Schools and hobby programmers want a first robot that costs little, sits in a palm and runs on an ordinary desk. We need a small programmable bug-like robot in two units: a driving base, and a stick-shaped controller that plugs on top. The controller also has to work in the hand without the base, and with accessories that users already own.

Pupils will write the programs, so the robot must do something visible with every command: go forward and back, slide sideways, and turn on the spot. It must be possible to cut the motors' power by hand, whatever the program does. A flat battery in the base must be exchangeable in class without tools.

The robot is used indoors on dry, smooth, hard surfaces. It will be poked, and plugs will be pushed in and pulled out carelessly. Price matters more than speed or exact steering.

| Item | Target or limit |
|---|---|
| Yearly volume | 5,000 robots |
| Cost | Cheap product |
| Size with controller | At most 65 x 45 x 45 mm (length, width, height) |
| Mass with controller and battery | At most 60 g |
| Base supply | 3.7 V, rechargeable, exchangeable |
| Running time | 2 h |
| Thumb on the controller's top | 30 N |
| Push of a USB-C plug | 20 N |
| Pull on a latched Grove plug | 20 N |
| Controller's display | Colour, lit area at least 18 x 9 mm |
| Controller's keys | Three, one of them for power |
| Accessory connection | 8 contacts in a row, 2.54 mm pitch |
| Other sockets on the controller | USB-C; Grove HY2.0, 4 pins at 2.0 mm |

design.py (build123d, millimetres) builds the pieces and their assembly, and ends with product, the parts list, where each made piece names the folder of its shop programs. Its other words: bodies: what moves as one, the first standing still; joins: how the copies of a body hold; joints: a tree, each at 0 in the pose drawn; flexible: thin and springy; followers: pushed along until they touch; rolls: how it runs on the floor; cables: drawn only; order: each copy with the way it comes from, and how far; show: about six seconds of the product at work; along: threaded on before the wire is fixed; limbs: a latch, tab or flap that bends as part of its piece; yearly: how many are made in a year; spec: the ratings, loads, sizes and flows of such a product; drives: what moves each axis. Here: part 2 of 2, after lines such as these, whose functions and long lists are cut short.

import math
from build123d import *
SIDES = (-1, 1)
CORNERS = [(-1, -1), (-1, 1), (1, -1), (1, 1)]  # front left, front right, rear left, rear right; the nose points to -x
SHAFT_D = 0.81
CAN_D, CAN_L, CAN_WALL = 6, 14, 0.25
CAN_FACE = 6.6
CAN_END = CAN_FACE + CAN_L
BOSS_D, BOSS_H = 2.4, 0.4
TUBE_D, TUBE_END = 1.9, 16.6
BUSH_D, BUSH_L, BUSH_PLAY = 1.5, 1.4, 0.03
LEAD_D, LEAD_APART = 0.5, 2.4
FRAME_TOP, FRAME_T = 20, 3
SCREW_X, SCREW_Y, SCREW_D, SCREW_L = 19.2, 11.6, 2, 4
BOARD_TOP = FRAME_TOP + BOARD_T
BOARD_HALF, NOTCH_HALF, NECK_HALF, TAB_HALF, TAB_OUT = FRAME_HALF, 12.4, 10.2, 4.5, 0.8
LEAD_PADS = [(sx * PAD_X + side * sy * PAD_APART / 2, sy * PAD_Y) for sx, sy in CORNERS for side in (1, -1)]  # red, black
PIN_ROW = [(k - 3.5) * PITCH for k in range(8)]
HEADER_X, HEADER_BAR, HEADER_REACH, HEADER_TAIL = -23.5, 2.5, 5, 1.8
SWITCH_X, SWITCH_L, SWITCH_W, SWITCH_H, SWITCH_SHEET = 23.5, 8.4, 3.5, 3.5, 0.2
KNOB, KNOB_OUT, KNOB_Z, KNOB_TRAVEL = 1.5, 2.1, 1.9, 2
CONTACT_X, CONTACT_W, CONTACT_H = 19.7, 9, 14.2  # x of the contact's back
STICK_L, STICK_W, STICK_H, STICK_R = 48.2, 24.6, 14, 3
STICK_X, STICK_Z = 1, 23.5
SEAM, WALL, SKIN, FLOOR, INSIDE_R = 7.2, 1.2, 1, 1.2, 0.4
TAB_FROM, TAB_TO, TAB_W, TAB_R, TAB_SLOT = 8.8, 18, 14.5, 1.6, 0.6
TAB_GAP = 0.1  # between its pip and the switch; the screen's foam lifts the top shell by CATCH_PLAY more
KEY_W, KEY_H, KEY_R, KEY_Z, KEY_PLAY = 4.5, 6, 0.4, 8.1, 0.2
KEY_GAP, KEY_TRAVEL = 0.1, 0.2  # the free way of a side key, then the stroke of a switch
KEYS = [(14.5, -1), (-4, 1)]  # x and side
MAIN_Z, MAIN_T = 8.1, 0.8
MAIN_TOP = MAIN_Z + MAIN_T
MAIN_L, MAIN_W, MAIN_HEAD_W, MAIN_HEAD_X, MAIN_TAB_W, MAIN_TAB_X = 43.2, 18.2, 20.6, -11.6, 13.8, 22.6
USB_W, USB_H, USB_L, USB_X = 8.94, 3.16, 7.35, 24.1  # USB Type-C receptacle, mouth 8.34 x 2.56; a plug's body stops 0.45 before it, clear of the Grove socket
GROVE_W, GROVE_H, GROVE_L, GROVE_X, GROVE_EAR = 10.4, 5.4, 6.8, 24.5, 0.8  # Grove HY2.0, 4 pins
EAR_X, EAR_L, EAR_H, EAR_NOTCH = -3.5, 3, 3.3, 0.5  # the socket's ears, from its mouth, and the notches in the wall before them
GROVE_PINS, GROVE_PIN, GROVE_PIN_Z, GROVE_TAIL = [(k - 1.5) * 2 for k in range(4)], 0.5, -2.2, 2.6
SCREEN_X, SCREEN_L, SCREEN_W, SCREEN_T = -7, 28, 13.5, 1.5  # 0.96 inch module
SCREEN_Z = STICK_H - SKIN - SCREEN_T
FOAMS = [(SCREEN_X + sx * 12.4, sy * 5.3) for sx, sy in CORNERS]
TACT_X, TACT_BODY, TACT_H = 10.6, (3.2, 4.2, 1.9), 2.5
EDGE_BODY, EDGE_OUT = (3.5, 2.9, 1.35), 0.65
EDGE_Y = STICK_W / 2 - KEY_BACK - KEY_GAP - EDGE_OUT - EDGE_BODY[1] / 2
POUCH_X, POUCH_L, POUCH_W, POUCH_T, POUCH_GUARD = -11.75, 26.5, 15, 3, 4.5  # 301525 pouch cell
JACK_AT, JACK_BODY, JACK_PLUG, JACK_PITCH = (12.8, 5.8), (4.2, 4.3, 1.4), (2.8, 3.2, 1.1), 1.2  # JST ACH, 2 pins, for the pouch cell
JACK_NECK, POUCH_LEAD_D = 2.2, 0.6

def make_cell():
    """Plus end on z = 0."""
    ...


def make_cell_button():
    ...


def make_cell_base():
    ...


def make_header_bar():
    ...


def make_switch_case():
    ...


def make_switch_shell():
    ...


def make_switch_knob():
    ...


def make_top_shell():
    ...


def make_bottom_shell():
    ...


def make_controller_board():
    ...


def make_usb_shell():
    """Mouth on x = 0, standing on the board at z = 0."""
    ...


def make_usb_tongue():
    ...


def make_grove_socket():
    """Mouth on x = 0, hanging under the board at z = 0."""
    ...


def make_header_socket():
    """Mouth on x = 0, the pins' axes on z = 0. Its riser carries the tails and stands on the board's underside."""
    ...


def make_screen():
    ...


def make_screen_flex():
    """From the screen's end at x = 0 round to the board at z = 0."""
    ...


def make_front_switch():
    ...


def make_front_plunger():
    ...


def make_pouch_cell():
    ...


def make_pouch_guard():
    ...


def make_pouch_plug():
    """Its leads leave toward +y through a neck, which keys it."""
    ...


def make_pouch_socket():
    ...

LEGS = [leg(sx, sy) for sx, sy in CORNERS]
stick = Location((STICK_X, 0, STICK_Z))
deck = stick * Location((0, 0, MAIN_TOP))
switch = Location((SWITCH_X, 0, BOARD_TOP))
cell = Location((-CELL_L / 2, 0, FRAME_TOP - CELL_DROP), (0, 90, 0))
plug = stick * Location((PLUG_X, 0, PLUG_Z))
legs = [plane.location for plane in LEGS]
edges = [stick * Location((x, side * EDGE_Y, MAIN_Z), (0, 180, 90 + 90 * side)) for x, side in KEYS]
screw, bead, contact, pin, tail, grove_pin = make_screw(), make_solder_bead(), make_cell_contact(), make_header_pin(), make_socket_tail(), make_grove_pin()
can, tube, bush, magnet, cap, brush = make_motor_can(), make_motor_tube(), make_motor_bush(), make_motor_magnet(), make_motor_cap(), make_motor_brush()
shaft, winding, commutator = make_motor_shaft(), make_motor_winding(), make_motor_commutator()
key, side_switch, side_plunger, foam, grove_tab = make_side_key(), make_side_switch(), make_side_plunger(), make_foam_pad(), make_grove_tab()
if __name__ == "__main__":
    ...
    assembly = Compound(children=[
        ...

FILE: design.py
        *[Location((side * CONTACT_X, 0, FRAME_TOP), (0, 0, 90 - 90 * side)) * contact for side in SIDES],  # Cell contact
        cell * make_cell(),  # Cell-1
        cell * make_cell_button(),  # Cell button-1
        cell * make_cell_base(),  # Cell base-1
        Location((HEADER_X, 0, BOARD_TOP)) * make_header_bar(),  # Header bar-1
        *[Location((HEADER_X, y, BOARD_TOP)) * pin for y in PIN_ROW],  # Header pin
        switch * make_switch_case(),  # Switch case-1
        switch * make_switch_shell(),  # Switch shell-1
        switch * Location((0, -KNOB_TRAVEL / 2, 0)) * make_switch_knob(),  # Switch knob-1
        *[place * can for place in legs],  # Motor can
        *[place * tube for place in legs],  # Motor tube
        *[place * Location((0, 0, z)) * bush for place in legs for z in (CAN_FACE - BOSS_H - 0.2, TUBE_END - BUSH_L)],  # Motor bush
        *[place * magnet for place in legs],  # Motor magnet
        *[place * cap for place in legs],  # Motor cap
        *[place * Rotation(0, 0, turn) * brush for place in legs for turn in (0, 180)],  # Motor brush
        *[place * shaft for place in legs],  # Motor shaft
        *[place * winding for place in legs],  # Motor winding
        *[place * commutator for place in legs],  # Motor commutator
        stick * make_bottom_shell(),  # Bottom shell-1
        stick * make_top_shell(),  # Top shell-1
        *[stick * Plane((x, side * STICK_W / 2, KEY_Z), x_dir=(-side, 0, 0), z_dir=(0, side, 0)).location * key for x, side in KEYS],  # Side key
        stick * Location((0, 0, MAIN_Z)) * make_controller_board(),  # Controller board-1
        deck * Location((USB_X, 0, 0)) * make_usb_shell(),  # USB shell-1
        deck * Location((USB_X, 0, 0)) * make_usb_tongue(),  # USB tongue-1
        stick * Location((GROVE_X, 0, MAIN_Z)) * make_grove_socket(),  # Grove socket-1
        *[stick * Location((GROVE_X, y, MAIN_Z)) * grove_pin for y in GROVE_PINS],  # Grove pin
        *[stick * Location((GROVE_X + EAR_X, side * (GROVE_W / 2 + GROVE_EAR), MAIN_Z), 90 - 90 * side) * grove_tab for side in SIDES],  # Grove tab
        plug * make_header_socket(),  # Header socket-1
        *[plug * Location((0, y, 0)) * tail for y in PIN_ROW],  # Socket tail
        stick * Location((SCREEN_X, 0, SCREEN_Z)) * make_screen(),  # Screen-1
        deck * Location((SCREEN_X + SCREEN_L / 2, 0, 0)) * make_screen_flex(),  # Screen flex-1
        *[deck * Location((x, y, 0)) * foam for x, y in FOAMS],  # Foam pad
        deck * Location((TACT_X, 0, 0)) * make_front_switch(),  # Front switch-1
        deck * Location((TACT_X, 0, 0)) * make_front_plunger(),  # Front plunger-1
        *[place * side_switch for place in edges],  # Side switch
        *[place * side_plunger for place in edges],  # Side plunger
        stick * Location((POUCH_X, 0, FLOOR)) * make_pouch_cell(),  # Pouch cell-1
        stick * Location((POUCH_X, 0, FLOOR)) * make_pouch_guard(),  # Pouch guard-1
        deck * Location(JACK_AT) * make_pouch_socket(),  # Pouch socket-1
        deck * Location(JACK_AT) * make_pouch_plug(),  # Pouch plug-1
    ])


def copies(name, count):
    return [f"{name}-{k + 1}" for k in range(count)]


def rotor(n):
    return [f"Motor shaft-{n}", f"Motor winding-{n}", f"Motor commutator-{n}"]


def motor(n):
    pairs = [f"Motor {part}-{2 * n - k}" for part in ("bush", "brush") for k in (1, 0)]
    return [f"Motor can-{n}", f"Motor tube-{n}", f"Motor magnet-{n}", f"Motor cap-{n}", *pairs, *rotor(n)]


def lead(n, black):
    """From the end cap of motor n, up its socket and over the board's edge to its pad."""
    plane, sy = LEGS[n], CORNERS[n][1]
    x, y = LEAD_PADS[2 * n + black]
    start = plane.from_local_coords(((1 - 2 * black) * sy * LEAD_APART / 2, sy * 0.8, CAN_END))
    way = [(start, plane.z_dir), ((x, sy * (NOTCH_HALF + 1.3), FRAME_TOP), (0, 0, 1)), ((x, y + sy * 0.9, BOARD_TOP + 0.6), (0, -sy, 0))]
    return {"d": LEAD_D, "finish": "black pvc" if black else "#d81e48 plastic", "through": [["frame", list(at), list(toward)] for at, toward in way]}


def pouch_lead(black):
    """From the cell's guard, up between the wall and the board's edge and over to the plug. It stands up out of the shell while the board goes in."""
    x, y = JACK_AT[0] + (0.5 - black) * JACK_PITCH, MAIN_W / 2 + 1.3
    way = [((x, POUCH_W / 2 - 0.75, FLOOR + POUCH_T / 2), (0, 1, 0)), ((x, y, SEAM - 1), (0, 0, 1)), ((x, y, MAIN_Z - 0.5), (0, 0, 1)),
           ((x, JACK_AT[1] + JACK_BODY[1] / 2, MAIN_TOP + JACK_BODY[2] - JACK_PLUG[2] / 2), (0, -1, 0))]
    return {"d": POUCH_LEAD_D, "finish": "black pvc" if black else "red pvc", "through": [["frame", [STICK_X + at[0], at[1], STICK_Z + at[2]], list(toward)] for at, toward in way]}


AXES = ["front left", "front right", "rear left", "rear right"]
VOLTS, RATED_MA, STALL_MA, RPM = 3.7, 50, 70, 15000
TORQUE_PER_MA = VOLTS * (1 - RATED_MA / STALL_MA) / (RPM * math.pi / 30) / 1000  # N m: the back voltage at the rated point, over the speed
MOTOR = f"coreless motor {CAN_D} x {CAN_L}, shaft {SHAFT_D}, {VOLTS} V, {RATED_MA} mA, stall {STALL_MA} mA, {RPM} rpm"
CELL = "lithium-ion cell 16340, 3.7 V, 700 mAh, with protection circuit"
HOLDER = "battery holder for one CR123A or 16340, board mount, 2 solder pins, leaf contacts of 16 N"
HEADER = "pin header 1x8, 2.54 mm pitch, angled, bar on the board"
SWITCH = "slide switch SPDT, 8.4 x 3.5, 2 mm travel, right angle, surface mount with 2 pegs, 0.5 A"
USB = "USB-C receptacle, 16 pins, surface mount"
GROVE = "Grove HY2.0 socket, 4 pins, angled, surface mount, with solder tabs"
SOCKET = "pin header, female 1x8, 2.54 mm pitch, angled, on a riser"
SCREEN = "colour LCD 0.96 inch, 80 x 160, ST7735S, 3.3 V, with flex"
TACT = "tactile switch 4.2 x 3.2 x 2.5, surface mount, 1.6 N"
EDGE = "tactile switch 3.5 x 2.9 x 1.35, side push, surface mount, 4 terminals as EVQ-P7A, 2.2 N"
POUCH = "lithium polymer pouch cell 301525, 3.7 V, 90 mAh, with protection board"
ORANGE = "#ff8a30 plastic"
KEY_WAY = KEY_GAP + KEY_TRAVEL
TAB_ROOT = TAB_TO - 0.2
TAB_SWING = round(math.degrees((TAB_GAP + KEY_TRAVEL) / (TAB_ROOT - TACT_X)), 1)

product = {
    "name": "Four-motor shaft-walking robot with stick controller",
    "yearly": 5000,
    "pieces": {
        "Frame": {"folder": "frame", "material": "ABS", "finish": "#ececec plastic"},
        "Driver board": {"folder": "driver_board", "material": "FR4", "finish": "#1e1e26 plastic"},
        "Top shell": {"folder": "top_shell", "material": "PC", "finish": ORANGE},
        "Bottom shell": {"folder": "bottom_shell", "material": "PC", "finish": ORANGE},
        "Side key": {"folder": "side_key", "material": "PC", "finish": ORANGE},
        "Controller board": {"folder": "controller_board", "material": "FR4", "finish": "#1e1e26 plastic"},
        # The screws have only the plate's 3 mm of thread: tightened to 3 N cm (75 N, against 260 N that strips it) and set with a threadlocker for plastics.
        "Screw": {"bought": f"ISO4762 M{SCREW_D}x{SCREW_L}", "finish": "nickel"},
        "Solder bead": {"bought": "solder SAC305", "material": "tin", "finish": "tin", "grams": 0.015},  # soldered by hand, on the lead's bared end
        "Cell holder": {"bought": HOLDER, "material": "PBT-GF30", "finish": "#25262e plastic", "grams": 4.2},
        "Cell contact": {"bought": HOLDER, "material": "stainless spring steel 301", "finish": "nickel", "grams": 0.33, "flexible": True},
        "Cell": {"bought": CELL, "material": "steel can in a pvc sleeve", "finish": "#2f74d8 plastic", "grams": 16.6},
        "Cell button": {"bought": CELL, "material": "steel, nickel plated", "finish": "nickel", "grams": 0.2},
        "Cell base": {"bought": CELL, "material": "steel, nickel plated", "finish": "nickel", "grams": 0.2},
        "Header bar": {"bought": HEADER, "material": "PA6-GF30", "finish": "black plastic", "grams": 0.16},
        "Header pin": {"bought": HEADER, "material": "brass, tin plated", "finish": "tin", "grams": 0.04},
        "Switch case": {"bought": SWITCH, "material": "PA6", "finish": "black plastic", "grams": 0.15},
        "Switch shell": {"bought": SWITCH, "material": "steel, nickel plated", "finish": "nickel", "grams": 0.1},
        "Switch knob": {"bought": SWITCH, "material": "acetal (POM)", "finish": "black plastic", "grams": 0.03},
        "Motor can": {"bought": MOTOR, "material": "steel, nickel plated", "finish": "nickel", "grams": 0.57},
        "Motor tube": {"bought": MOTOR, "material": "brass, nickel plated", "finish": "nickel", "grams": 0.07},
        "Motor bush": {"bought": MOTOR, "material": "sintered bronze", "finish": "bronze", "grams": 0.01},
        "Motor magnet": {"bought": MOTOR, "material": "neodymium magnet", "finish": "nickel", "grams": 0.7},
        "Motor cap": {"bought": MOTOR, "material": "PA6", "finish": "grey plastic", "grams": 0.05},
        "Motor brush": {"bought": MOTOR, "material": "silver alloy", "finish": "silver", "grams": 0.0015},
        "Motor shaft": {"bought": MOTOR, "material": "stainless steel 420, hardened", "finish": "steel", "grams": 0.07},
        "Motor winding": {"bought": MOTOR, "material": "enamelled copper", "finish": "copper", "grams": 0.3},
        "Motor commutator": {"bought": MOTOR, "material": "plated segments on a moulded hub", "finish": "brass", "grams": 0.03},
        "USB shell": {"bought": USB, "material": "stainless steel 304", "finish": "blackened steel", "grams": 0.37},
        "USB tongue": {"bought": USB, "material": "PA6-GF30", "finish": "black plastic", "grams": 0.2},
        "Grove socket": {"bought": GROVE, "material": "PA6", "finish": "#efe8d0 plastic", "grams": 0.3},
        "Grove pin": {"bought": GROVE, "material": "brass, tin plated", "finish": "tin", "grams": 0.017},
        "Grove tab": {"bought": GROVE, "material": "brass, tin plated", "finish": "tin", "grams": 0.01},
        "Header socket": {"bought": SOCKET, "material": "PA6-GF30", "finish": "black plastic", "grams": 0.9},
        "Socket tail": {"bought": SOCKET, "material": "phosphor bronze", "finish": "gold", "grams": 0.018},
        "Screen": {"bought": SCREEN, "material": "glass", "finish": "#3a2836 plastic", "grams": 1.2},
        "Screen flex": {"bought": SCREEN, "material": "polyimide", "finish": "#c88a20 plastic", "grams": 0.02, "flexible": True},
        "Foam pad": {"bought": "double-sided foam pad, 3.5 thick, squeezed to 2.6", "material": "foam", "finish": "black foam", "grams": 0.004},
        "Front switch": {"bought": TACT, "material": "PA6", "finish": "steel", "grams": 0.06},
        "Front plunger": {"bought": TACT, "material": "PA6", "finish": "black plastic", "grams": 0.01},
        "Side switch": {"bought": EDGE, "material": "PA6", "finish": "steel", "grams": 0.03},
        "Side plunger": {"bought": EDGE, "material": "PA6", "finish": "black plastic", "grams": 0.005},
        "Pouch cell": {"bought": POUCH, "material": "foil pouch, lithium polymer", "finish": "silver foil", "grams": 2.2},
        "Pouch guard": {"bought": POUCH, "material": "circuit board under polyimide tape", "finish": "yellow tape", "grams": 0.38},
        "Pouch socket": {"bought": "JST ACH header BM02B-ACHSS, 2 pins, 1.2 mm pitch, 2 A, surface mount", "material": "PA6-GF30", "finish": "#efe8d0 plastic", "grams": 0.03},
        "Pouch plug": {"bought": "JST ACH plug ACHR-02V-S, 2 pins, crimped to the cell's leads", "material": "PBT-GF30", "finish": "#efe8d0 plastic", "grams": 0.02},
    },
    "bodies": {
        "frame": ["Frame-1"],
        **{f"{axis} rotor": rotor(n + 1) for n, axis in enumerate(AXES)},
        "knob": ["Switch knob-1"],
        "left key": ["Side key-1"], "right key": ["Side key-2"],
        "left plunger": ["Side plunger-1"], "right plunger": ["Side plunger-2"], "front plunger": ["Front plunger-1"],
    },
    "joins": [
        *[[f"Motor can-{n}", "Frame-1", "glue"] for n in (1, 2, 3, 4)],
        *[[part, "Driver board-1", "solder"] for part in (*copies("Solder bead", 8), *copies("Cell contact", 2), *copies("Header pin", 8), "Switch case-1")],
        *[[part, "Header socket-1", "press"] for part in copies("Header pin", 8)],  # a plug: sprung contacts grip the pins, and the controller pulls off by hand
        *[[part, "Controller board-1", "solder"] for part in ("USB shell-1", *copies("Grove pin", 4), *copies("Grove tab", 2), *copies("Socket tail", 8), "Screen flex-1",
                                                              "Front switch-1", *copies("Side switch", 2), "Pouch socket-1")],
        ["Pouch plug-1", "Pouch socket-1", "press"],  # a plug with a friction lock
        *[[pad, part, "glue"] for pad in copies("Foam pad", 4) for part in ("Controller board-1", "Screen-1")],  # self-adhesive
        ["USB tongue-1", "USB shell-1", "crimp"],  # as bought
        ["Pouch cell-1", "Bottom shell-1", "glue"],  # double-sided tape
        ["Pouch guard-1", "Pouch cell-1", "glue"],  # welded to the cell's tabs and taped over
        ["Top shell-1", "Bottom shell-1", "snap"],  # the barbs' sloping faces let go when a pry notch is levered
    ],
    "joints": [
        *[{"name": axis, "type": "hinge", "on": "frame", "moves": f"{axis} rotor", "at": list(plane.offset(CAN_FACE).origin), "axis": list(plane.z_dir)} for axis, plane in zip(AXES, LEGS)],
        {"name": "switch", "type": "slide", "on": "frame", "moves": "knob", "at": [SWITCH_X, 0, BOARD_TOP + KNOB_Z], "axis": [0, 1, 0], "range": [0, KNOB_TRAVEL]},
        *[{"name": f"{name} {part}", "type": "slide", "on": "frame", "moves": f"{name} {part}", "at": [STICK_X + x, side * y, STICK_Z + z], "axis": [0, -side, 0], "range": [0, way]}
          for name, (x, side) in zip(("left", "right"), KEYS)
          for part, y, z, way in (("key", STICK_W / 2 - WALL / 2, KEY_Z, KEY_WAY), ("plunger", EDGE_Y, MAIN_Z - EDGE_BODY[2] / 2, KEY_TRAVEL))],
        {"name": "front plunger", "type": "slide", "on": "frame", "moves": "front plunger", "at": [STICK_X + TACT_X, 0, STICK_Z + MAIN_TOP + TACT_H], "axis": [0, 0, -1], "range": [0, KEY_TRAVEL]},
    ],
    # The front key bends along its whole length, not about a line
    "limbs": [{"name": "front key", "of": "Top shell-1", "box": [[TAB_FROM + 0.26, 0.26 - TAB_W / 2, MAIN_TOP + 1], [TAB_ROOT, TAB_W / 2 - 0.26, STICK_H + 0.1]],
               "at": [STICK_X + TAB_ROOT, 0, STICK_Z + STICK_H - SKIN / 2], "axis": [0, -1, 0], "range": [0, TAB_SWING]}],
    "followers": [
        {"joint": "left plunger", "between": ["Side plunger-1", "Side key-1"], "toward": -1},
        {"joint": "right plunger", "between": ["Side plunger-2", "Side key-2"], "toward": -1},
        {"joint": "front plunger", "between": ["Front plunger-1", "front key"], "toward": -1},
    ],
    "drives": [{"joint": axis, "by": [f"Motor can-{n + 1}", f"Motor shaft-{n + 1}"], "speed": RPM * 6,
                "rated": round(RATED_MA * TORQUE_PER_MA, 6), "peak": round(STALL_MA * TORQUE_PER_MA, 6)} for n, axis in enumerate(AXES)],
    # Rails of the base
    #   FUSED 3.7 V, 0.5 A: protected 16340 cell, contacts, a transistor that blocks a reversed cell, self-resetting fuse of 0.75 A
    #   BAT   3.7 V, 0.5 A: from FUSED through the slide switch, which is the stop; feeds the four bridges, the lamps, the regulator and header pin 6
    #   3V3   3.3 V, 30 mA: regulator on the driver board, for its microcontroller and the bus pull-ups
    #   VBUS  5 V, 0.26 A: the controller's USB on header pin 8, for the base's own charger, which fills the 16340 in about 3 hours with the switch on or off
    # Rails of the controller
    #   VBUS  5 V, 0.5 A: USB-C; feeds SYS, the pouch cell's charger (83 mA) and header pin 8. A TVS array clamps the socket's data pair
    #   BAT   3.7 V, 0.25 A: protected pouch cell, on two leads and a keyed plug; the clock runs from it
    #   SYS   3.1 to 4.7 V, 0.4 A: the highest of VBUS, BAT and header pin 6, each through a diode, so that no cell charges another or runs the motors
    #   3V3   3.3 V, 0.25 A: regulator on SYS, for the processor, USB bridge, screen, motion sensor and microphone
    #   5V    5 V, 0.1 A: step-up converter on SYS, for the Grove socket and header pin 2
    #   The left key switches 3V3 and 5V on, and off when it is held for 5 s, whatever the program does; they also go off when SYS falls to 3.1 V.
    # Motors, 70 mA stalled, each on a red and a black lead of 32 AWG from an L9110S bridge (0.8 A)
    #   front left U2, J2; front right U3, J3; rear left U4, J4; rear right U5, J5. There are no brakes or encoders.
    "cables": [*[lead(n, black) for n in range(4) for black in (0, 1)], pouch_lead(0), pouch_lead(1)],
    "order": [
        {"group": "deck", "steps": [
            {"put": ["Driver board-1"]},
            {"put": ["Switch case-1", "Switch shell-1", "Switch knob-1"], "from": [0, 0, 1], "travel": 8},
            {"put": ["Header bar-1", *copies("Header pin", 8)], "from": [0, 0, 1], "travel": 8},
            {"put": ["Cell holder-1", *copies("Cell contact", 2)], "from": [0, 0, -1], "travel": 8},
        ]},
        {"group": "main board", "steps": [
            {"put": ["Controller board-1"]},
            {"put": ["USB shell-1", "USB tongue-1"], "from": [0, 0, 1], "travel": 6},
            {"put": ["Front switch-1", "Front plunger-1"], "from": [0, 0, 1], "travel": 6},
            {"put": ["Pouch socket-1"], "from": [0, 0, 1], "travel": 6},
            *[{"put": [f"Side switch-{n}", f"Side plunger-{n}"], "from": [0, 0, -1], "travel": 6} for n in (1, 2)],
            {"put": ["Grove socket-1", *copies("Grove pin", 4), *copies("Grove tab", 2)], "from": [0, 0, -1], "travel": 6},
            {"put": ["Header socket-1", *copies("Socket tail", 8)], "from": [0, 0, -1], "travel": 10},
            {"put": copies("Foam pad", 4), "from": [0, 0, 1], "travel": 6},
            {"put": ["Screen-1", "Screen flex-1"], "from": [0, 0, 1], "travel": 8},
        ]},
        {"group": "controller", "steps": [
            {"put": ["Bottom shell-1"]},
            {"put": ["Pouch cell-1", "Pouch guard-1"], "from": [0, 0, 1], "travel": 12},
            {"put": ["@main board"], "from": [0, 0, 1], "travel": 14},
            {"put": ["Pouch plug-1"], "from": [0, 0, 1], "travel": 3},
            {"put": copies("Side key", 2), "from": [0, 0, 1], "travel": 12},
            {"put": ["Top shell-1"], "from": [0, 0, 1], "travel": 16},
        ]},
        {"put": ["Frame-1"]},
        *[{"put": motor(n + 1), "from": list(-plane.z_dir), "travel": 12} for n, plane in enumerate(LEGS)],
        {"put": ["@deck"], "from": [0, 0, 1], "travel": 22},
        {"put": copies("Screw", 4), "from": [0, 0, 1], "travel": 10},
        {"put": copies("Solder bead", 8), "from": [0, 0, 1], "travel": 6},
        {"put": ["@controller"], "path": [[5, 0, 0], [0, 0, 10]]},
        {"put": ["Cell-1", "Cell button-1", "Cell base-1"], "from": [0, 0, -1], "travel": 22},
    ],
    "show": [
        {"move": {"switch": KNOB_TRAVEL}, "seconds": 0.5},
        {"move": {"front key": TAB_SWING}, "seconds": 0.3},
        {"move": {"front key": 0}, "seconds": 0.3},
        {"light": True, "seconds": 0.4},
        {"move": {"roll": 60}, "seconds": 2},
        {"move": {"roll": 0}, "seconds": 2},
        {"move": {"left key": KEY_WAY, "right key": KEY_WAY}, "seconds": 0.3},
        {"move": {"left key": 0, "right key": 0, "switch": 0}, "seconds": 0.4},
    ],
    # The shafts are no ordinary wheels: each tip pushes at 45 degrees and slips, and other signs move the robot sideways or turn it on the spot
    "rolls": {"along": [-1, 0, 0], "wheels": [[axis, f"Motor shaft-{n + 1}"] for n, axis in enumerate(AXES)]},
    "spec": {
        "size": [55, 40, None], "grams": 49, "volts": VOLTS, "run_hours": 2,  # 36 g for the base and 13 g for the controller
        "loads": [{"on": "Top shell-1", "newtons": 30, "way": [0, 0, -1], "at": [STICK_X + TAB_FROM - 2, 0, STICK_Z + STICK_H]},  # a thumb
                  {"on": "USB shell-1", "newtons": 20, "way": [-1, 0, 0], "at": [STICK_X + USB_X, 0, STICK_Z + MAIN_TOP + USB_H / 2]},  # the stiffest Type-C plug
                  {"on": "Grove socket-1", "newtons": 20, "way": [1, 0, 0], "at": [STICK_X + GROVE_X, 0, STICK_Z + MAIN_Z + GROVE_PIN_Z]}],  # pulling a latched plug
    },
}
